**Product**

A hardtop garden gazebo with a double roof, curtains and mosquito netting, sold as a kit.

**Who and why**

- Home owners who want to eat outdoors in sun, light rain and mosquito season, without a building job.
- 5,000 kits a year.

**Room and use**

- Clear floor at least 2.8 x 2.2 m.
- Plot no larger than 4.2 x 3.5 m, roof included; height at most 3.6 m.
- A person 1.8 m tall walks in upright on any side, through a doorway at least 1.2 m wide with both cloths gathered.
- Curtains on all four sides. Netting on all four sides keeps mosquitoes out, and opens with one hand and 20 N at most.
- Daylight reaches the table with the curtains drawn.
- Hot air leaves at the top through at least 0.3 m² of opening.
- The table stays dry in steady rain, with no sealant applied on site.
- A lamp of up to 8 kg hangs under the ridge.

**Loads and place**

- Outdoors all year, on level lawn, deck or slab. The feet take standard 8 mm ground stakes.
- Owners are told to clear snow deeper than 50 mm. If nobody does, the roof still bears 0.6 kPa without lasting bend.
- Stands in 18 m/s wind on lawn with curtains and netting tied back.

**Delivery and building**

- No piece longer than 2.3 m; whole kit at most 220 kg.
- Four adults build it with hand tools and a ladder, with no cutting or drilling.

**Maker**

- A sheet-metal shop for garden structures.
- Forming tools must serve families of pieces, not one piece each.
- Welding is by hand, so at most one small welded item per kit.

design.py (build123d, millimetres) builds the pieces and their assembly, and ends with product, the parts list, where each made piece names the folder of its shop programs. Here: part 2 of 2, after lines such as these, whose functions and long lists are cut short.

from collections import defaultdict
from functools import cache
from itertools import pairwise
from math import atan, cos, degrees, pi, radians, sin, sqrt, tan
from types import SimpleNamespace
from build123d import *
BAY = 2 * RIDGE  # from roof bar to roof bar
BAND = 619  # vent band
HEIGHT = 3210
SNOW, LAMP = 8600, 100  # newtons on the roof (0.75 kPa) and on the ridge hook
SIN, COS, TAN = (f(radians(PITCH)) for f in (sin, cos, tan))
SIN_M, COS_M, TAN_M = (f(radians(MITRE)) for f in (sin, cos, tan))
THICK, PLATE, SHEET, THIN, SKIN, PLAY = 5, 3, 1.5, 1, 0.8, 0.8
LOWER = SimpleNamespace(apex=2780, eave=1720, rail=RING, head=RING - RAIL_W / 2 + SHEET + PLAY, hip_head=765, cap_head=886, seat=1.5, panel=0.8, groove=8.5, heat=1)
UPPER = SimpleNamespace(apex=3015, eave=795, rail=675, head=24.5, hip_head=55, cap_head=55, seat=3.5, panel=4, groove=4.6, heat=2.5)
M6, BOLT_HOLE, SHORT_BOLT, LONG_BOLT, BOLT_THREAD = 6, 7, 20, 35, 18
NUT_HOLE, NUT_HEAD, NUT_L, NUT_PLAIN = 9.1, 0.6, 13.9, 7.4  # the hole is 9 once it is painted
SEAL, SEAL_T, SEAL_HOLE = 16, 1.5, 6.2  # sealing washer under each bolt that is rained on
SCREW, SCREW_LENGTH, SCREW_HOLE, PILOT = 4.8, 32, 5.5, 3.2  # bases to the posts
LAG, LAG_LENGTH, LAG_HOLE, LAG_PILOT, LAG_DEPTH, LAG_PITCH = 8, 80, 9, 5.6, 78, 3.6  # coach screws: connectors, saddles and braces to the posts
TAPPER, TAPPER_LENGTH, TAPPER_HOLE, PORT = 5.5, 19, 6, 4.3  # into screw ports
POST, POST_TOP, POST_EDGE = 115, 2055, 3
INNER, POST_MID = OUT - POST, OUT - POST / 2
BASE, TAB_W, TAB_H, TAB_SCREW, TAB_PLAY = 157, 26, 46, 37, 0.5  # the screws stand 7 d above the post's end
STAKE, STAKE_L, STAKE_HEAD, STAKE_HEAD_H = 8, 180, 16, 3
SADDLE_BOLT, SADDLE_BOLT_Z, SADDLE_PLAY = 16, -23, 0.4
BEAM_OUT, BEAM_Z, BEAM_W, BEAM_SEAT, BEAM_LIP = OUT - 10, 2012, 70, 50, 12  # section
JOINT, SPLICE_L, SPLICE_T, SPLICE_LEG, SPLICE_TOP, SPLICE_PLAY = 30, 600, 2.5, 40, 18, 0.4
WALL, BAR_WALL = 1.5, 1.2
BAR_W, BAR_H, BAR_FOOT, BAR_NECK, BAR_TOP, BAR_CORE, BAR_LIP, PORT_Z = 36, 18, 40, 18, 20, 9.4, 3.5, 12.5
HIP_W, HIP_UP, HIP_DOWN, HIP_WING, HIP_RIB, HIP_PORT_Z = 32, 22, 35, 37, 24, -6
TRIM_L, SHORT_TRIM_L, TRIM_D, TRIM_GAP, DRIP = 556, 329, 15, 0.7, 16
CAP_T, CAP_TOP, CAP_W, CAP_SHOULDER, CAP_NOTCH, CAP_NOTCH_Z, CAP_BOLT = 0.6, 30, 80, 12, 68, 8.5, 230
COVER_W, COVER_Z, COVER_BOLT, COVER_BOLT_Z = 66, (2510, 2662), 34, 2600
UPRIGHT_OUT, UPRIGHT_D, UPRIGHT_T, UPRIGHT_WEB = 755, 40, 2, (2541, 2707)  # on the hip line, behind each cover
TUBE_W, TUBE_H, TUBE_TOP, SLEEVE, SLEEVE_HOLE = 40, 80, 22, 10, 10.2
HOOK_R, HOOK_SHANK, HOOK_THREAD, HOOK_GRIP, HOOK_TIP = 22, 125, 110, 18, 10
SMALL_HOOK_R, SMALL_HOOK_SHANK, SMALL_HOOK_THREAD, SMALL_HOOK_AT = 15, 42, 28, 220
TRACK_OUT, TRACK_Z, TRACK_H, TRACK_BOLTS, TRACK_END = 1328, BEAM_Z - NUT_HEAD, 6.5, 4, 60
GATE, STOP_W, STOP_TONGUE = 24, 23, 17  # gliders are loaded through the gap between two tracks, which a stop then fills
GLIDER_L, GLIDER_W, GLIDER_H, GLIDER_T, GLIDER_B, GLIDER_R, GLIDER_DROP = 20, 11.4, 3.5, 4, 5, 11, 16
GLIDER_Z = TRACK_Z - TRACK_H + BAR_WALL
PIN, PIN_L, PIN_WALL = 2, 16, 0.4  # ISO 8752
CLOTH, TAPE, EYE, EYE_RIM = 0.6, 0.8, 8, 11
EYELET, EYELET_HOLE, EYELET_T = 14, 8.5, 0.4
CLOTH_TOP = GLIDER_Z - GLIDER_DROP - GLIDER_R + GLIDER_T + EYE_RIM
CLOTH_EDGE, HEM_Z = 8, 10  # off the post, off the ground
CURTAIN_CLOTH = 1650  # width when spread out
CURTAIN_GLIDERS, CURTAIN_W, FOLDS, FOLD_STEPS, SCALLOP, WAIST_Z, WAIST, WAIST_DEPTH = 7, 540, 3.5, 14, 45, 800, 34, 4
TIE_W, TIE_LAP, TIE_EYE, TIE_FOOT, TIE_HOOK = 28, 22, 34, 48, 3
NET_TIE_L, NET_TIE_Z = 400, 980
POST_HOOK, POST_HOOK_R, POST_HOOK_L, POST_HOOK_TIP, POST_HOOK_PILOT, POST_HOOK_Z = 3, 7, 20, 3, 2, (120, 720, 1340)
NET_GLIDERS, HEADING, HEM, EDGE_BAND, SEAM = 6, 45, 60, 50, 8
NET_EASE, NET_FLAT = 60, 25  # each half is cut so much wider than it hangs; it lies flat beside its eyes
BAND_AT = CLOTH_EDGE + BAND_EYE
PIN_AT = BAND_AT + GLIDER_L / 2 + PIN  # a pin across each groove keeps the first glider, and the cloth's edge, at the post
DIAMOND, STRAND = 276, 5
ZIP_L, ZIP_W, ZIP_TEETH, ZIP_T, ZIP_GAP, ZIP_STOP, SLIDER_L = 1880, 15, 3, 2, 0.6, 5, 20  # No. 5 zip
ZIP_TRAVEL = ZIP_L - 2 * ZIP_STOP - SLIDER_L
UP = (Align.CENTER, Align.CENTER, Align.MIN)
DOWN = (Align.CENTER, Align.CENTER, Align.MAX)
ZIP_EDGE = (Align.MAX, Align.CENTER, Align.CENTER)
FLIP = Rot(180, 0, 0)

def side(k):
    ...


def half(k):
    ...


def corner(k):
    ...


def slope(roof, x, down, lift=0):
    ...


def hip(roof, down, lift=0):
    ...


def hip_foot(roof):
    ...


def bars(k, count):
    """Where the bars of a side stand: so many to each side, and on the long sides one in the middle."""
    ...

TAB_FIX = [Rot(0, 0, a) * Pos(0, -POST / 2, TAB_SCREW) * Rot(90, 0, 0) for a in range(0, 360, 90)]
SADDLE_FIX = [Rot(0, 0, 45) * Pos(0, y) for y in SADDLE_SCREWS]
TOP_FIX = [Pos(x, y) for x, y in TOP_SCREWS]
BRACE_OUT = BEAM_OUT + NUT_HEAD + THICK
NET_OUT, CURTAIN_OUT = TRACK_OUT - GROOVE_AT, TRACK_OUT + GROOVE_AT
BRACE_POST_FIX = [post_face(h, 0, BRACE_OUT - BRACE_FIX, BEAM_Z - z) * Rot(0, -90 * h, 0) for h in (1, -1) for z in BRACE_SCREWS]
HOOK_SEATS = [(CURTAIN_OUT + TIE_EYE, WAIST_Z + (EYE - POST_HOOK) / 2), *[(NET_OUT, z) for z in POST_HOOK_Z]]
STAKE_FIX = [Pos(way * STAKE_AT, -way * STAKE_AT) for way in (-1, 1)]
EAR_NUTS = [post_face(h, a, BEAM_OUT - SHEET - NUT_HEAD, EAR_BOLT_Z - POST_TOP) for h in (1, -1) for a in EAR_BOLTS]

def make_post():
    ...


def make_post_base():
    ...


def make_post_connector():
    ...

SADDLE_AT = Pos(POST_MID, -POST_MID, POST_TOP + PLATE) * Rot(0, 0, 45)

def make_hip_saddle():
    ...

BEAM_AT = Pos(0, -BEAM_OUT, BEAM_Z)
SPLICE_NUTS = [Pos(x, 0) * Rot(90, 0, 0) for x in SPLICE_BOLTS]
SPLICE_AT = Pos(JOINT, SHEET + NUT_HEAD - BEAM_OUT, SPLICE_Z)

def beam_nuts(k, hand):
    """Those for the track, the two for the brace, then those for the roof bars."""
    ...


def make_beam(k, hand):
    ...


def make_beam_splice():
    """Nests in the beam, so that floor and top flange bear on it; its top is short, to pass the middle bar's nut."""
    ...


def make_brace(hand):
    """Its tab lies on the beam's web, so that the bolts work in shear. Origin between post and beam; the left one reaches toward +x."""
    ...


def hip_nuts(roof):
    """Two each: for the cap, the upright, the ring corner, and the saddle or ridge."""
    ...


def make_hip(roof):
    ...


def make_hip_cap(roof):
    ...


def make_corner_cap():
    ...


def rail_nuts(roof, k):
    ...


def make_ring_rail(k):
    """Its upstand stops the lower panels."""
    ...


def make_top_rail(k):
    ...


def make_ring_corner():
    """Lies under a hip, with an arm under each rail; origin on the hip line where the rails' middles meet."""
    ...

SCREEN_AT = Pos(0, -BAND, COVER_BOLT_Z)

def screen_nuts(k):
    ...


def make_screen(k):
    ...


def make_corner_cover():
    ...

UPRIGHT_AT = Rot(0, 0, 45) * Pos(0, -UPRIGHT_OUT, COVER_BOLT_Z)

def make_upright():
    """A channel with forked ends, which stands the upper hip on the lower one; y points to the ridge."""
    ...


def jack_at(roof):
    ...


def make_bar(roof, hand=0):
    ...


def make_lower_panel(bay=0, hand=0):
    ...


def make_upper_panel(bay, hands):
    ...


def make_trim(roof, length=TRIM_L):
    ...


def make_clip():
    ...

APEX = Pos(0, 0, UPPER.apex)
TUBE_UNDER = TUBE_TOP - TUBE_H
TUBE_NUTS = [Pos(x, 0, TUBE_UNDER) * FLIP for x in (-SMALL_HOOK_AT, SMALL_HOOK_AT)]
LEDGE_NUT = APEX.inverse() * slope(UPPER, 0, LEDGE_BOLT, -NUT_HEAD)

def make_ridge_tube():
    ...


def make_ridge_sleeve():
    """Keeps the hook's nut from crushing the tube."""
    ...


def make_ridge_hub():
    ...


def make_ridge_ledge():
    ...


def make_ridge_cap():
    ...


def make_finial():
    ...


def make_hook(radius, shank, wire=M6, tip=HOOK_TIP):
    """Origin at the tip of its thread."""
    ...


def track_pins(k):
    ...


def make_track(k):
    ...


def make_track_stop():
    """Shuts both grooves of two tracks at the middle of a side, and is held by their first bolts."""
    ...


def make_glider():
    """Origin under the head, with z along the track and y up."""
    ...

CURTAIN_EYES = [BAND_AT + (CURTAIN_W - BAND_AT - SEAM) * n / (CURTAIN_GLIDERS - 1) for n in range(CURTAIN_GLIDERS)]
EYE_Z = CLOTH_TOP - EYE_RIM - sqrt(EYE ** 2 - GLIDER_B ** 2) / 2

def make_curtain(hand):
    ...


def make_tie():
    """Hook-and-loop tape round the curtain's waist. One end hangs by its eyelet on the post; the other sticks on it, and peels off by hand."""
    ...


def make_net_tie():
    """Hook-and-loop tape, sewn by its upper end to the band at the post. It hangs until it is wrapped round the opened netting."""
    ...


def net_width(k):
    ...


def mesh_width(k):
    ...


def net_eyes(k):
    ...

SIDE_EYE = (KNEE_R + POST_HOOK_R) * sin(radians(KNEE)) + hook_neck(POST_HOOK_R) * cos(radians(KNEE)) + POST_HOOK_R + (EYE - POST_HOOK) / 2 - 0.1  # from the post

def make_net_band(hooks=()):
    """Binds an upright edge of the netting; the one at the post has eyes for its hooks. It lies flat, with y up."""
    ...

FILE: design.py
def make_net(k):
    width, foot, head = mesh_width(k), HEM_Z + HEM, CLOTH_TOP - HEADING
    eyes = [x - net_width(k) / 2 for x in net_eyes(k)]
    span = eyes[1] - eyes[0] - 2 * NET_FLAT
    depth = sqrt((span + NET_EASE / (NET_GLIDERS - 1)) ** 2 - span ** 2) / 4
    wave = [(0, 0), (span / 4, depth), (span * 3 / 4, -depth), (span, 0)]
    plan = [(-width / 2, 0), *[(eye + NET_FLAT + x, z) for eye in eyes[:-1] for x, z in wave], (width / 2, 0)]
    with BuildPart() as net:
        with BuildSketch(Plane.XZ.offset(-HEM_Z)):
            Polygon(*[(x, z - TAPE / 2) for x, z in plan], *[(x, z + TAPE / 2) for x, z in plan[::-1]], align=None)
        extrude(amount=HEM_Z - CLOTH_TOP)
        with BuildSketch():
            with Locations((0, (foot + head) / 2)):
                Rectangle(width - 2 * SEAM, head - foot)
                with Locations(Rot(0, 0, 45), Rot(0, 0, -45)):
                    with GridLocations(DIAMOND / sqrt(2), 0, 13, 1):
                        Rectangle(STRAND, 2 * head, mode=Mode.SUBTRACT)
            with Locations([(x, EYE_Z) for x in eyes[1:-1]]):
                Circle(EYE / 2)
        extrude(amount=2 * depth, both=True, mode=Mode.SUBTRACT)
    return net.part


def make_zip():
    """One side of the zip: its tape, a stop at each end, and teeth as a plain bead"""
    with BuildPart() as chain:
        Box(ZIP_W, ZIP_L, TAPE, align=ZIP_EDGE)
        Box(ZIP_TEETH, ZIP_L, ZIP_T, align=ZIP_EDGE)
        with GridLocations(0, ZIP_L - ZIP_STOP, 1, 2):
            Box(ZIP_TEETH + 2, ZIP_STOP, 2 * ZIP_T, align=ZIP_EDGE)
    return chain.part


def make_zip_slider():
    """With a pull outside and one inside. It stays on the left side's teeth when the zip is parted."""
    with BuildPart() as slider:
        Box(4 * ZIP_TEETH, SLIDER_L, ZIP_T + 3)
        with Locations(Pos(0.2 - ZIP_GAP, 0), Pos(ZIP_GAP - 0.2, 0) * Rot(0, 180, 0)):
            Box(ZIP_TEETH + 0.4, SLIDER_L, ZIP_T + 0.4, align=ZIP_EDGE, mode=Mode.SUBTRACT)
            Box(ZIP_W, SLIDER_L, TAPE + 0.4, align=ZIP_EDGE, mode=Mode.SUBTRACT)
        with Locations((ZIP_GAP + ZIP_W, 0)):
            Box(ZIP_W, SLIDER_L, ZIP_T + 0.4, align=ZIP_EDGE, mode=Mode.SUBTRACT)
        with BuildSketch(*[Plane.XY.offset(way * (ZIP_T / 2 + 2)) for way in (-1, 1)]):
            with Locations((0, -SLIDER_L / 2)):
                SlotOverall(1.5 * SLIDER_L, 8, rotation=90)
        extrude(amount=1, both=True)
    return slider.part


# Standard parts
def make_bolt(length):
    """DIN 6921 M6"""
    with BuildPart() as bolt:
        with BuildSketch():
            RegularPolygon(5, 6, major_radius=False)
        extrude(amount=6.6)
        Cylinder(7.1, 1.5, align=UP)
        Cylinder(M6 / 2, length, align=DOWN)
    return bolt.part


def make_nut():
    """ISO 4032 M6"""
    with BuildPart() as nut:
        with BuildSketch():
            RegularPolygon(5, 6, major_radius=False)
            Circle(M6 / 2, mode=Mode.SUBTRACT)
        extrude(amount=5.2)
    return nut.part


def make_rivet_nut():
    """M6 with a reduced head, swollen into its hole; without its knurl and the collar that folds behind the sheet"""
    with BuildPart() as nut:
        Cylinder(4.95, NUT_HEAD, align=UP)
        Cylinder(NUT_HOLE / 2, NUT_L, align=DOWN)
        Hole(M6 / 2)
        Hole(3.6, NUT_PLAIN)
    return nut.part


def make_pin():
    """Spring pin, without its slot and tapered ends"""
    with BuildPart() as pin:
        Cylinder(PIN / 2, PIN_L, align=DOWN)
        Hole(PIN / 2 - PIN_WALL)
    return pin.part


def make_seal():
    """Stainless washer with a bonded EPDM face, as one ring and as squeezed"""
    with BuildPart() as washer:
        Cylinder(SEAL / 2, SEAL_T, align=UP)
        Hole(SEAL_HOLE / 2)
    return washer.part


def make_eyelet():
    """As set, in one with its washer and with flat rims"""
    with BuildPart() as eyelet:
        Cylinder(EYELET / 2, TAPE + 2 * EYELET_T)
        Cylinder(EYELET / 2, TAPE, mode=Mode.SUBTRACT)
        Cylinder(EYELET_HOLE / 2, TAPE)
        Hole(EYE / 2)
    return eyelet.part


def make_coach_screw():
    """With the head of DIN 571"""
    with BuildPart() as screw:
        with BuildSketch(Plane.XZ):
            Polygon((0, -LAG_LENGTH), (0.1 * LAG, -LAG_LENGTH), (LAG / 2, 0.8 * LAG - LAG_LENGTH), (LAG / 2, 0), (0, 0), align=None)
        revolve()
        with BuildSketch():
            RegularPolygon(6.5, 6, major_radius=False)
        extrude(amount=5.5)
    return screw.part


def make_stake():
    with BuildPart() as stake:
        with BuildSketch(Plane.XZ):
            Polygon((0, -STAKE_L), (0.1 * STAKE, -STAKE_L), (STAKE / 2, 1.5 * STAKE - STAKE_L), (STAKE / 2, 0), (0, 0), align=None)
        revolve()
        Cylinder(STAKE_HEAD / 2, STAKE_HEAD_H, align=UP)
    return stake.part


def make_screw(d, length):
    """Pan head tapping screw"""
    with BuildPart() as screw:
        with BuildSketch(Plane.XZ):
            Polygon((0, -length), (0.1 * d, -length), (d / 2, 0.8 * d - length), (d / 2, 0), (0.95 * d, 0), (0.95 * d, 0.48 * d),
                    (0.64 * d, 0.83 * d), (0, 0.83 * d), align=None)
        revolve()
    return screw.part


# Putting it together: every copy's place, and the order and way in which it goes there.
places, order, joins, bearers = defaultdict(list), [], [], {}
SIDES, HANDS, SIZE, HAND = range(4), (-1, 1), ("Long", "Short"), {-1: "left", 1: "right"}
GROUND = Pos(0, 0, STAKE_L - PLATE)  # all heights are taken from the ground, which lies so far above the tips of the stakes


def copy(name, at):
    places[name].append(GROUND * at)
    return f"{name}-{len(places[name])}"


def step(copies, at, *moves):
    """Copies that come in together; the moves lead out from their place, in the frame at."""
    path = [[round(v, 4) for v in (at * Pos(m)).position - at.position] for m in moves]
    return {"put": copies, "path": path} if path else {"put": copies}


def with_nuts(name, at, nuts):
    """A piece with its rivet nuts set in: its name, the steps, and the places of the nuts."""
    piece, nuts = copy(name, at), [at * p for p in nuts]
    steps = [{"put": [piece]}] + [step([copy("Rivet nut", p)], p, (0, 0, 20)) for p in nuts]
    joins.extend([s["put"][0], piece, "crimp"] for s in steps[1:])
    return piece, steps, nuts


def fit(name, at, *moves, nuts=()):
    piece, steps, nuts = with_nuts(name, at, nuts)
    order.extend([{"group": piece, "steps": steps}, step(["@" + piece], at, *moves)] if nuts else [step([piece], at, *moves)])
    return nuts or piece


def fasten(name, holes, grip, travel, *further):
    for p in holes:
        fit(name, p * Pos(0, 0, grip), (0, 0, travel), *further)


def bolt(nuts, grip, *further):
    long = grip > SHORT_BOLT / 2
    fasten("Long bolt" if long else "Bolt", nuts, NUT_HEAD + grip, LONG_BOLT if long else SHORT_BOLT, *further)


def roof_bolt(nuts, grip):
    fasten("Sealing washer", nuts, NUT_HEAD + grip, M6)
    bolt(nuts, grip + SEAL_T)


def gather(name, start):
    """Makes a group of the steps since start; the groups among them are built before it."""
    steps = order[start:]
    order[start:] = [*[s for s in steps if "group" in s], {"group": name, "steps": [s for s in steps if "group" not in s]}]
    return ["@" + name]


def put_up_frame():
    ears, seats, tracks = {}, [], {}
    for k in SIDES:
        at = corner(k) * Pos(POST_MID, -POST_MID)
        top = at * Pos(0, 0, POST_TOP)
        fit("Post base", at, (0, 0, TAB_H))
        fit("Post", at, (0, 0, TAB_H))
        fasten("Post screw", [at * p for p in TAB_FIX], TAB_PLAY + PLATE, SCREW_LENGTH)
        nuts = fit("Post connector", top, (0, 0, POST), nuts=EAR_NUTS)
        ears[k, 1], ears[(k + 1) % 4, -1] = nuts[:2], nuts[2:]
        fit("Hip saddle", corner(k) * SADDLE_AT, (0, 0, POST))
        fasten("Long post screw", [top * p for p in TOP_FIX], PLATE, LAG_LENGTH)
        fasten("Long post screw", [top * p for p in SADDLE_FIX], 2 * PLATE, LAG_LENGTH)
    for k in SIDES:  # each beam is spliced on the ground, lifted, and bolted to both posts
        start, braces = len(order), {}
        joint = fit("Beam splice", side(k) * SPLICE_AT, nuts=SPLICE_NUTS)
        for hand in HANDS:
            nuts = fit(f"{SIZE[k % 2]} beam {HAND[hand]}", side(k) * BEAM_AT, (hand * SPLICE_L, 0, 0), nuts=beam_nuts(k, hand))
            tracks[k, hand], braces[hand], seats = nuts[:TRACK_BOLTS], nuts[TRACK_BOLTS:TRACK_BOLTS + 2], seats + nuts[TRACK_BOLTS + 2:]
        bolt(joint, SHEET)
        order.append(step(gather(f"beam {k + 1}", start), side(k), (0, -25, 0), (0, 0, -BEAM_LIP), (0, -BEAM_W, 0)))
        for hand in HANDS:
            bolt(ears[k, hand], SHEET)
        for hand in HANDS:
            fit(f"Brace {HAND[hand]}", side(k) * Pos(hand * (half(k) + INNER), -BRACE_OUT, BEAM_Z), (-hand * 10, -60, 0))
            bolt(braces[hand], THICK)
    for k in SIDES:  # once the frame is square
        at = corner(k) * Pos(POST_MID, -POST_MID)
        fasten("Long post screw", [at * p for p in BRACE_POST_FIX], THICK, LAG_LENGTH)
        for p in STAKE_FIX:  # driven until its head lies on the base
            joins.append([fit("Stake", at * p * Pos(0, 0, PLATE), (0, 0, STAKE_L)), f"Post base-{k + 1}", "rests"])
    return seats, tracks


def put_up_bars(roof, level):
    for k in SIDES:
        for x in bars(k, 2 if roof is LOWER else 1):
            jack = abs(x) == half(k) + jack_at(roof)
            name = f"{level} jack bar {HAND[1 if x > 0 else -1]}" if jack else f"{level} bar"
            bearers[level, k, x] = fit(name, side(k) * slope(roof, x, roof.eave), (0, 0, 30))

def put_up_roofs(seats):
    hips, forks = {"Lower": [], "Upper": []}, []
    for k in SIDES:
        nuts = fit("Lower hip", corner(k) * hip(LOWER, hip_foot(LOWER)), (0, 0, 60), nuts=hip_nuts(LOWER))
        fit("Ring corner", corner(k) * hip(LOWER, LOWER.rail / COS_M), (0, 0, -60))
        bolt(nuts[4:6], THICK)
        bolt(nuts[6:], SADDLE_PLAY + PLATE)
        hips["Lower"].append(nuts[:2])
        forks.append(nuts[2:4])
    ring, tops, corners = [], [], []
    for k in SIDES:
        nuts = fit(f"{SIZE[k % 2]} ring rail", side(k) * slope(LOWER, 0, LOWER.rail), (0, 0, 60), nuts=rail_nuts(LOWER, k))
        bolt(nuts[-4:], THICK)
        ring += nuts[:-4]
    put_up_bars(LOWER, "Lower")
    roof_bolt(seats, BAR_H)
    for k in SIDES:
        corners += fit(f"{SIZE[k % 2]} vent screen", side(k) * SCREEN_AT, (0, 0, 60), nuts=screen_nuts(k))
    roof_bolt(ring, BAR_H + THIN)
    ends = []
    for k in SIDES:
        nuts, n = fit(f"{SIZE[k % 2]} top rail", side(k) * slope(UPPER, 0, UPPER.rail), (0, 0, 60), nuts=rail_nuts(UPPER, k)), len(bars(k, 1))
        bolt(nuts[n + 4:], THIN)
        tops, ends = tops + nuts[:n], ends + nuts[n:n + 4]
    for k in SIDES:
        fit("Ring corner", corner(k) * hip(UPPER, UPPER.rail / COS_M), (0, 0, -5), (0, 150, -30))
    bolt(ends, THICK)
    ends = []
    for k in SIDES:
        nuts = fit("Upper hip", corner(k) * hip(UPPER, hip_foot(UPPER)), (0, 0, 60), nuts=hip_nuts(UPPER))
        bolt(nuts[4:6], THICK, (0, -2 * POST, POST / 2))
        fit("Upright", corner(k) * UPRIGHT_AT, (0, POST, POST * TAN / sqrt(2)))
        bolt(forks[k] + nuts[2:4], SADDLE_PLAY + UPRIGHT_T, (0, 1.5 * POST, 0))
        hips["Upper"].append(nuts[:2])
        ends += nuts[6:]
    tube, sleeve = copy("Ridge tube", APEX), copy("Ridge sleeve", APEX)
    steps, nuts = [{"put": [tube]}, step([sleeve], APEX, (0, 0, POST))], [(APEX * p, tube) for p in TUBE_NUTS]
    joins.append([sleeve, tube, "weld"])
    for k in (0, 2):  # fillet welds
        hub, ledge = copy("Ridge hub", corner(k) * APEX), copy("Ridge ledge", side(k) * APEX)
        steps += [step([hub], APEX, (0, 0, -30)), step([ledge], side(k), (0, -30, 0))]
        joins.extend([[hub, tube, "weld"], [ledge, tube, "weld"]])
        nuts.append((side(k) * APEX * LEDGE_NUT, ledge))
    for p, piece in nuts:
        steps.append(step([nut := copy("Rivet nut", p)], p, (0, 0, 20)))
        joins.append([nut, piece, "crimp"])
    order.extend([{"group": "ridge", "steps": steps}, step(["@ridge"], APEX, (0, 0, -150))])
    bolt(ends, PLATE)
    put_up_bars(UPPER, "Upper")
    roof_bolt(tops + [p for p, _ in nuts[2:]], BAR_H)
    return hips, corners


def panels(roof, k):
    """Each panel of a side: its name, its middle, the hips that it reaches, and its trim's name and middle."""
    for hand in HANDS:
        x, end = [hand * (half(k) + n * BAY) for n in range(3)], HAND[hand]
        if roof is LOWER:
            if hand > 0 or half(k):
                yield "Lower panel", x[0], [], "Eave trim", x[0]
            yield f"Lower hip panel {end}", x[1], [hand], "Eave trim", x[1]
            yield f"Lower corner panel {end}", x[2], [hand], "Eave trim", x[2]
        else:
            if half(k):
                yield f"Upper panel {end}", x[0], [hand], "Drip trim", x[0]
            elif hand > 0:
                yield "Upper end panel", x[0], HANDS, "Drip trim", x[0]
            yield f"Upper corner panel {end}", x[1], [hand], "Short drip trim", x[1] - hand * (TRIM_L - SHORT_TRIM_L) / 2


def close_roof(roof, level, cap_nuts, cover_nuts=()):
    """Panels lie free to swell in their grooves. Hip caps and covers are bolted from a ladder in the middle bays, whose panels go in last."""
    def slide_in(middle):
        for k in SIDES:
            for name, x, hands, trim, trim_x in panels(roof, k):
                if (abs(x) == half(k)) == middle:
                    panel = fit(name, side(k) * slope(roof, x, roof.eave), (0, roof.head - roof.eave, 0))
                    under = [bearers.get((level, k, x + hand * BAY / 2)) for hand in HANDS] + [f"{level} hip-{(k - (hand < 0)) % 4 + 1}" for hand in hands]
                    joins.extend([panel, bearer, "rests"] for bearer in under if bearer)
                    joins.append([fit(trim, side(k) * slope(roof, trim_x, roof.eave), (0, -30, 0)), panel, "rests"])

    feet = [corner(k) * hip(roof, hip_foot(roof)) for k in SIDES]
    slide_in(middle=False)
    for k, at in enumerate(feet):
        fit(f"{level} hip cap", at, (0, 0, 22), (0, -POST, 0), (0, 0, 30))
        if cover_nuts:
            fit("Corner cover", corner(k) * Pos(BAND, -BAND, COVER_BOLT_Z), (150, -150, -150 * TAN))
            bolt([cover_nuts[2 * k + 1], cover_nuts[(2 * k + 2) % 8]], THIN)
        roof_bolt(cap_nuts[k], CAP_T)
    slide_in(middle=True)
    for k, foot in enumerate(feet):
        for x in bars(k, 2 if roof is LOWER else 1):
            fit("Clip", at := side(k) * slope(roof, x, roof.eave), (0, -30, 0))
            fasten("Tapping screw", [at * Pos(0, 0, PORT_Z) * Rot(90, 0, 0)], THIN, TAPPER_LENGTH)
        fit("Corner cap", foot, (0, -30, 0))
        fasten("Tapping screw", [foot * Pos(0, 0, HIP_PORT_Z) * Rot(90, 0, 0)], THIN, TAPPER_LENGTH)


def crown():
    fit("Ridge cap", APEX, (0, 0, 60))
    fasten("Sealing washer", [APEX], TUBE_TOP + SKIN, M6)
    fit("Finial", APEX * Pos(0, 0, TUBE_TOP + SKIN + SEAL_T + NUT_HEAD), (0, 0, 30), nuts=[FLIP])
    seats = [("Hook", APEX * Pos(0, 0, TUBE_UNDER), TUBE_H + HOOK_GRIP)]
    seats += [("Small hook", APEX * p * FLIP * Pos(0, 0, -NUT_HEAD), HOOK_GRIP) for p in TUBE_NUTS]
    for name, seat, depth in seats:  # a nut locks each hook
        hook, nut = copy(name, seat * Pos(0, 0, depth)), copy("Nut", seat * FLIP)
        order.append({"group": hook, "steps": [{"put": [hook]}, step([nut], APEX, (0, 0, depth + M6))]})
        order.append(step(["@" + hook], APEX, (0, 0, -depth - M6)))


bodies, joints, slings, bends, stops = {"frame": []}, [], [], [], []


def put_up_tracks(k, nuts):
    """The two tracks of a side with their gliders, and the stop between them."""
    width, runs = net_width(k), {}
    for hand in HANDS:
        rail = side(k) * Pos(0, -TRACK_OUT, TRACK_Z) * Rot(0, 0, 90 - 90 * hand)
        track = copy(f"{SIZE[k % 2]} track", rail)
        outer, inner = ([copy("Glider", side(k) * Pos(hand * (width - x), -out, GLIDER_Z) * Rot(90, 90, 0)) for x in eyes]
                        for out, eyes in ((CURTAIN_OUT, CURTAIN_EYES), (NET_OUT, net_eyes(k))))
        pins = [copy("Stop pin", rail * p) for p in track_pins(k)]
        joins.extend([pin, track, "press"] for pin in pins)
        steps = [{"put": [track]}, *[step([pin], rail * p, (0, 0, 2 * PIN_L)) for pin, p in zip(pins, track_pins(k))],
                 step(outer[:1] + inner[:1], rail, (PIN_AT, 0, 0)), step(outer[1:] + inner[1:], rail, (-width, 0, 0))]
        order.extend([{"group": track, "steps": steps}, step(["@" + track], side(k), (0, 0, -30), (0, 300, 0))])
        bolt(nuts[k, hand][1:], BAR_WALL)
        runs[hand] = outer, inner, pins[hand > 0]  # the pin in the netting's groove
    stop = fit("Track stop", side(k) * Pos(0, -TRACK_OUT, TRACK_Z - BAR_WALL - PLATE), (0, 0, -30))
    bolt([nuts[k, hand][0] for hand in HANDS], BAR_WALL + PLATE)
    return [(k, hand, *runs[hand], stop) for hand in HANDS]


def with_eyelets(name, at, eyes, *moves):
    """Cloth with the eyelets set in it, hooked on by them or held in place for a hook: its name, and theirs."""
    piece, eyelets = copy(name, at), [copy("Eyelet", p) for p in eyes]
    joins.extend([eyelet, piece, "crimp"] for eyelet in eyelets)
    order.append({"group": piece, "steps": [{"put": [piece]}, step(eyelets, eyes[0], (0, 0, M6))]})
    order.append(step(["@" + piece], at, *moves) if moves else {"put": ["@" + piece], "in_place": "threaded"})
    return piece, eyelets


def hang(k, hand, outer, inner, pin, stop):
    """Netting and curtain from the middle of a side to one of its posts; both come off their hooks by hand."""
    width = net_width(k)

    def at(x, out, z):
        return side(k) * Pos(hand * (width - x), -out, z)

    def flat(x, z, layer=0):
        return at(x, NET_OUT - layer * TAPE, z) * Rot(0, 0, 90 + 90 * hand) * Rot(90, 0, 0)

    eye = at(EYELET_T + TAPE / 2, CURTAIN_OUT + TIE_EYE, WAIST_Z) * Rot(0, 90, 0)
    tie, tie_eyes = with_eyelets("Tie", at(0, CURTAIN_OUT, WAIST_Z) * Rot(0, 90 + 90 * hand, 0), [eye], (0, -POST, 0))
    seats = [at(TIE_HOOK - POST_HOOK_L, *HOOK_SEATS[0]) * Rot(0, 90 * hand, 0) * Rot(0, 0, 90 - 90 * hand)]
    seats += [at(-POST_HOOK_L, *seat) * Rot(0, 90 * hand, 0) * Rot(0, 0, 90) for seat in HOOK_SEATS[1:]]
    hooks = [fit("Post hook", p, (0, 0, -POST_HOOK_L)) for p in seats]
    net = copy(f"{SIZE[k % 2]} net", flat(width / 2, 0, 1))
    order.append({"put": [net], "in_place": "threaded"})
    band, eyes = with_eyelets("Post band", flat(BAND_AT, 0), [flat(BAND_AT, EYE_Z), *[flat(SIDE_EYE, z) for z in POST_HOOK_Z]])
    lead, lead_eyes = with_eyelets("Net band", flat(width - BAND_AT, 0) * Rot(0, 180, 0), [flat(width - BAND_AT, EYE_Z)])
    chain = copy("Zip", flat(width - ZIP_GAP, HEM_Z + HEM + ZIP_L / 2, 1))
    slider = [copy("Zip slider", flat(width, HEM_Z + HEM + ZIP_STOP + SLIDER_L / 2, 1))] if hand < 0 else []
    order.append(step([chain, *slider], side(k), (hand * ZIP_W, 0, 0), (0, 300, 0)))
    strap = copy("Net tie", flat(SIDE_EYE, NET_TIE_Z, 1))
    order.append(step([strap], side(k), (0, 300, 0)))
    curtain = copy(f"Curtain {HAND[hand]}", at(0, CURTAIN_OUT, 0))
    order.append({"put": [curtain], "in_place": "threaded"})
    joins.extend([a, b, "sew"] for a, b in ((band, net), (lead, net), (chain, lead), (strap, band), (tie, curtain)))
    joins.extend([eye, hook, "linked"] for eye, hook in zip(eyes + lead_eyes, [inner[0], *hooks[1:], inner[-1]]))
    joins.append([*tie_eyes, hooks[0], "rests"])
    if k:
        return {}

    def slide(name, copies, x, out, way, reach, after):
        bodies[name] = copies
        joints.append({"name": name, "type": "slide", "on": "frame", "moves": name, "at": (GROUND * at(x, out, GLIDER_Z)).position,
                       "axis": [way * hand, 0, 0], "range": [0, reach], "after": after})

    travel = {}
    for n, x in enumerate(net_eyes(k)[1:], 1):  # a hand moves only the last glider, which pushes the others along
        body, reach, leads = f"net {HAND[hand]} {n}", x - PIN_AT - PIN / 2 - (n - 0.5) * GLIDER_L, n == NET_GLIDERS - 1
        slide(body, [inner[n], lead, *lead_eyes, chain] if leads else [inner[n]], x, NET_OUT, 1, reach, travel | ({"zip": ZIP_TRAVEL} if leads else {}))
        stops.append({"joint": body, "at": reach, "between": [inner[n], inner[n - 1] if n > 1 else pin]})
        travel[body] = reach
    if slider:
        bodies["zip"] = slider
        joints.append({"name": "zip", "type": "slide", "on": body, "moves": "zip", "at": places["Zip slider"][-1].position,
                       "axis": [0, 0, 1], "range": [0, ZIP_TRAVEL], "holds_by": [*slider, chain]})
    # A curtain is drawn to the stop in the middle. Its tie is undone first, and the cloth takes the other gliders along
    drawn, reach = f"curtain {HAND[hand]}", width - (STOP_W + GLIDER_L) / 2 - CURTAIN_EYES[-1]
    slide(drawn, outer[-1:], CURTAIN_EYES[-1], CURTAIN_OUT, -1, reach, {})
    stops.append({"joint": drawn, "at": reach, "between": [outer[-1], stop]})
    slings.extend([[net, "frame", body], [curtain, "frame", drawn]])
    bends.extend([net, piece] for piece in inner[1:-1] + slider)
    return travel


if __name__ == "__main__":
    seat_nuts, track_nuts = put_up_frame()
    cap_nuts, cover_nuts = put_up_roofs(seat_nuts)
    close_roof(UPPER, "Upper", cap_nuts["Upper"])
    crown()
    close_roof(LOWER, "Lower", cap_nuts["Lower"], cover_nuts)
    opened = {name: reach for k in SIDES for run in put_up_tracks(k, track_nuts) for name, reach in hang(*run).items()}

    def each(name, piece):
        return [at * piece for at in places[name]]

    assembly = Compound(children=[
        *each("Post", make_post()),  # Post
        *each("Post base", make_post_base()),  # Post base
        *each("Post connector", make_post_connector()),  # Post connector
        *each("Hip saddle", make_hip_saddle()),  # Hip saddle
        *each("Long beam left", make_beam(0, -1)),  # Long beam left
        *each("Long beam right", make_beam(0, 1)),  # Long beam right
        *each("Short beam left", make_beam(1, -1)),  # Short beam left
        *each("Short beam right", make_beam(1, 1)),  # Short beam right
        *each("Beam splice", make_beam_splice()),  # Beam splice
        *each("Brace left", make_brace(-1)),  # Brace left
        *each("Brace right", make_brace(1)),  # Brace right
        *each("Lower hip", make_hip(LOWER)),  # Lower hip
        *each("Upper hip", make_hip(UPPER)),  # Upper hip
        *each("Ring corner", make_ring_corner()),  # Ring corner
        *each("Long ring rail", make_ring_rail(0)),  # Long ring rail
        *each("Short ring rail", make_ring_rail(1)),  # Short ring rail
        *each("Long top rail", make_top_rail(0)),  # Long top rail
        *each("Short top rail", make_top_rail(1)),  # Short top rail
        *each("Long vent screen", make_screen(0)),  # Long vent screen
        *each("Short vent screen", make_screen(1)),  # Short vent screen
        *each("Corner cover", make_corner_cover()),  # Corner cover
        *each("Upright", make_upright()),  # Upright
        *each("Lower bar", make_bar(LOWER)),  # Lower bar
        *each("Lower jack bar left", make_bar(LOWER, -1)),  # Lower jack bar left
        *each("Lower jack bar right", make_bar(LOWER, 1)),  # Lower jack bar right
        *each("Lower hip cap", make_hip_cap(LOWER)),  # Lower hip cap
        *each("Upper bar", make_bar(UPPER)),  # Upper bar
        *each("Upper jack bar left", make_bar(UPPER, -1)),  # Upper jack bar left
        *each("Upper jack bar right", make_bar(UPPER, 1)),  # Upper jack bar right
        *each("Upper hip cap", make_hip_cap(UPPER)),  # Upper hip cap
        *each("Lower panel", make_lower_panel()),  # Lower panel
        *each("Lower hip panel left", make_lower_panel(1, -1)),  # Lower hip panel left
        *each("Lower hip panel right", make_lower_panel(1, 1)),  # Lower hip panel right
        *each("Lower corner panel left", make_lower_panel(2, -1)),  # Lower corner panel left
        *each("Lower corner panel right", make_lower_panel(2, 1)),  # Lower corner panel right
        *each("Upper end panel", make_upper_panel(0, HANDS)),  # Upper end panel
        *each("Upper panel left", make_upper_panel(0, [-1])),  # Upper panel left
        *each("Upper panel right", make_upper_panel(0, [1])),  # Upper panel right
        *each("Upper corner panel left", make_upper_panel(1, [-1])),  # Upper corner panel left
        *each("Upper corner panel right", make_upper_panel(1, [1])),  # Upper corner panel right
        *each("Eave trim", make_trim(LOWER)),  # Eave trim
        *each("Drip trim", make_trim(UPPER)),  # Drip trim
        *each("Short drip trim", make_trim(UPPER, SHORT_TRIM_L)),  # Short drip trim
        *each("Clip", make_clip()),  # Clip
        *each("Corner cap", make_corner_cap()),  # Corner cap
        *each("Ridge tube", make_ridge_tube()),  # Ridge tube
        *each("Ridge sleeve", make_ridge_sleeve()),  # Ridge sleeve
        *each("Ridge hub", make_ridge_hub()),  # Ridge hub
        *each("Ridge ledge", make_ridge_ledge()),  # Ridge ledge
        *each("Ridge cap", make_ridge_cap()),  # Ridge cap
        *each("Finial", make_finial()),  # Finial
        *each("Hook", make_hook(HOOK_R, HOOK_SHANK)),  # Hook
        *each("Small hook", make_hook(SMALL_HOOK_R, SMALL_HOOK_SHANK)),  # Small hook
        *each("Long track", make_track(0)),  # Long track
        *each("Short track", make_track(1)),  # Short track
        *each("Track stop", make_track_stop()),  # Track stop
        *each("Glider", make_glider()),  # Glider
        *each("Curtain left", make_curtain(-1)),  # Curtain left
        *each("Curtain right", make_curtain(1)),  # Curtain right
        *each("Tie", make_tie()),  # Tie
        *each("Long net", make_net(0)),  # Long net
        *each("Short net", make_net(1)),  # Short net
        *each("Net band", make_net_band()),  # Net band
        *each("Post band", make_net_band(POST_HOOK_Z)),  # Post band
        *each("Net tie", make_net_tie()),  # Net tie
        *each("Zip", make_zip()),  # Zip
        *each("Zip slider", make_zip_slider()),  # Zip slider
        *each("Bolt", make_bolt(SHORT_BOLT)),  # Bolt
        *each("Long bolt", make_bolt(LONG_BOLT)),  # Long bolt
        *each("Nut", make_nut()),  # Nut
        *each("Rivet nut", make_rivet_nut()),  # Rivet nut
        *each("Stop pin", make_pin()),  # Stop pin
        *each("Post screw", make_screw(SCREW, SCREW_LENGTH)),  # Post screw
        *each("Long post screw", make_coach_screw()),  # Long post screw
        *each("Tapping screw", make_screw(TAPPER, TAPPER_LENGTH)),  # Tapping screw
        *each("Sealing washer", make_seal()),  # Sealing washer
        *each("Eyelet", make_eyelet()),  # Eyelet
        *each("Post hook", make_hook(POST_HOOK_R, POST_HOOK_L, POST_HOOK, POST_HOOK_TIP)),  # Post hook
        *each("Stake", make_stake()),  # Stake
    ])

    def made(material, finish, *names):
        return {n: {"folder": n.lower().replace(" ", "_"), "material": material, "finish": finish} for n in names}

    def named(*words):
        return [n for n in places if any(w in n.lower() for w in words)]

    def copies(*words):
        return [f"{n}-{i + 1}" for n in named(*words) for i in range(len(places[n]))]

    def thread(male, start, end, d=M6, pitch=1):
        return [{"male": male, "d": d, "pitch": pitch, "from": [0, 0, start], "to": [0, 0, end]}]

    PLATED = {"material": "zinc steel", "finish": "blackened steel"}
    STAINLESS = {"material": "stainless steel 304", "finish": "stainless steel"}
    product = {
        "name": "Hardtop gazebo",
        "yearly": 5000,
        "pieces": {
            **made("cedar", "cedar", "Post"),

            **made("mild steel S235", "black paint", "Post base", "Post connector", "Hip saddle", "Ring corner", "Track stop", *named("ridge tube", "sleeve", "hub", "ledge", "brace")),
            **made("galvanised steel DX51D", "black paint", "Corner cover", "Corner cap", "Ridge cap", "Clip", "Upright", *named("beam", "rail", "screen", "hip cap")),
            **made("aluminium 5052-H32", "#d8d8d4 paint", *[n for n in named("panel") if "Lower" in n]),
            **made("PC", "white plastic", *[n for n in named("panel") if "Upper" in n]),
            **made("aluminium 6063-T6", "black paint", "Lower hip", "Upper hip", "Long track", "Short track", *named("bar", "trim")),
            **{n: {**p, "threads": thread(True, 0, -length)} for name, length in (("Hook", HOOK_THREAD), ("Small hook", SMALL_HOOK_THREAD))
               for n, p in made("cold-heading steel C10C", "zinc steel", name).items()},
            **made("PP", "black plastic", "Finial"),
            **made("acetal (POM)", "black plastic", "Glider"),
            **made("fabric", "#efe9dc fabric", "Tie", "Net tie", "Net band", "Post band"),
            **{n: {"bought": f"ready-made gazebo curtain with zip and {CURTAIN_GLIDERS} eyelets, polyester 160 g/m2, {CURTAIN_CLOTH} x {CLOTH_TOP - HEM_Z:.0f}",
                   "material": "fabric", "finish": "#efe9dc fabric", "grams": 550} for n in named("curtain")},
            **{f"{size} net": {"bought": f"polyester mosquito mesh with woven heading and hem and {NET_GLIDERS - 2} eyelets, {CLOTH_TOP - HEM_Z:.0f} drop, cut {mesh_width(k) + NET_EASE:.0f} wide",
                               "material": "fabric", "finish": "black fabric", "grams": round(mesh_width(k) / 10)} for k, size in enumerate(SIZE)},
            "Zip": {"bought": "open-end zip No. 5 with double pull, 1880 long", "material": "fabric", "finish": "#efe9dc fabric", "grams": 20},
            "Zip slider": {"bought": "open-end zip No. 5 with double pull, 1880 long", "material": "zinc", "finish": "black paint", "grams": 4},
            "Bolt": {"bought": "hex flange bolt M6 x 20, class 8.8, black zinc plated, DIN 6921, with locking patch", **PLATED, "grams": 9, "threads": thread(True, BOLT_THREAD - SHORT_BOLT, -SHORT_BOLT)},
            "Long bolt": {"bought": "hex flange bolt M6 x 35, class 8.8, black zinc plated, DIN 6921, with locking patch", **PLATED, "grams": 12, "threads": thread(True, BOLT_THREAD - LONG_BOLT, -LONG_BOLT)},
            "Rivet nut": {"bought": "blind rivet nut M6, reduced head, sheet 0.5-3, steel", **PLATED, "grams": 3.4, "threads": thread(False, -NUT_PLAIN, -NUT_L)},
            "Nut": {"bought": "ISO4032 M6"},
            "Stop pin": {"bought": "slotted spring pin ISO 8752 2 x 16, heavy duty, stainless", **STAINLESS, "grams": 0.24},
            "Post screw": {"bought": "TAPPING 4.8x32", **STAINLESS},
            "Long post screw": {"bought": "hexagon coach screw 8 x 80, wood thread to the head, stainless", **STAINLESS, "grams": 28, "threads": thread(True, 0, -LAG_LENGTH, LAG, -LAG_PITCH)},
            "Tapping screw": {"bought": "TAPPING 5.5x19", **STAINLESS},
            "Sealing washer": {"bought": "roofing washer M6, 16 across, stainless with bonded EPDM face", **STAINLESS, "finish": "black paint", "grams": 1.3},
            "Eyelet": {"bought": "flat-rim curtain grommet with washer, 8 bore, 14 across, brass", "material": "brass", "finish": "brass", "grams": 0.8},
            "Post hook": {"bought": "screw hook 3 x 20, wood thread, stainless", **STAINLESS, "grams": 3, "threads": thread(True, 0, -POST_HOOK_L, POST_HOOK, -1.3)},
            "Stake": {"bought": "ground spike 8 x 180, flat head, zinc plated steel", "material": "zinc steel", "finish": "zinc steel", "grams": 73},
        },
        "carries": [{"on": copies("panel"), "newtons": SNOW}, {"on": ["Hook-1"], "newtons": LAMP}],
        "stands": False, "mounted": copies("post base"), "digs": copies("stake"),  # it is staked down
        "spec": {"size": [3700, 3100, HEIGHT + STAKE_L - PLATE]},
        "bodies": bodies, "joins": joins, "joints": joints, "stops": stops, "slings": slings, "bends": bends, "order": order,
        "show": [{"move": {"zip": ZIP_TRAVEL}, "seconds": 1}, {"move": opened, "seconds": 2.5},
                 {"move": dict.fromkeys(opened, 0), "seconds": 2}, {"move": {"zip": 0}, "seconds": 1}],
    }
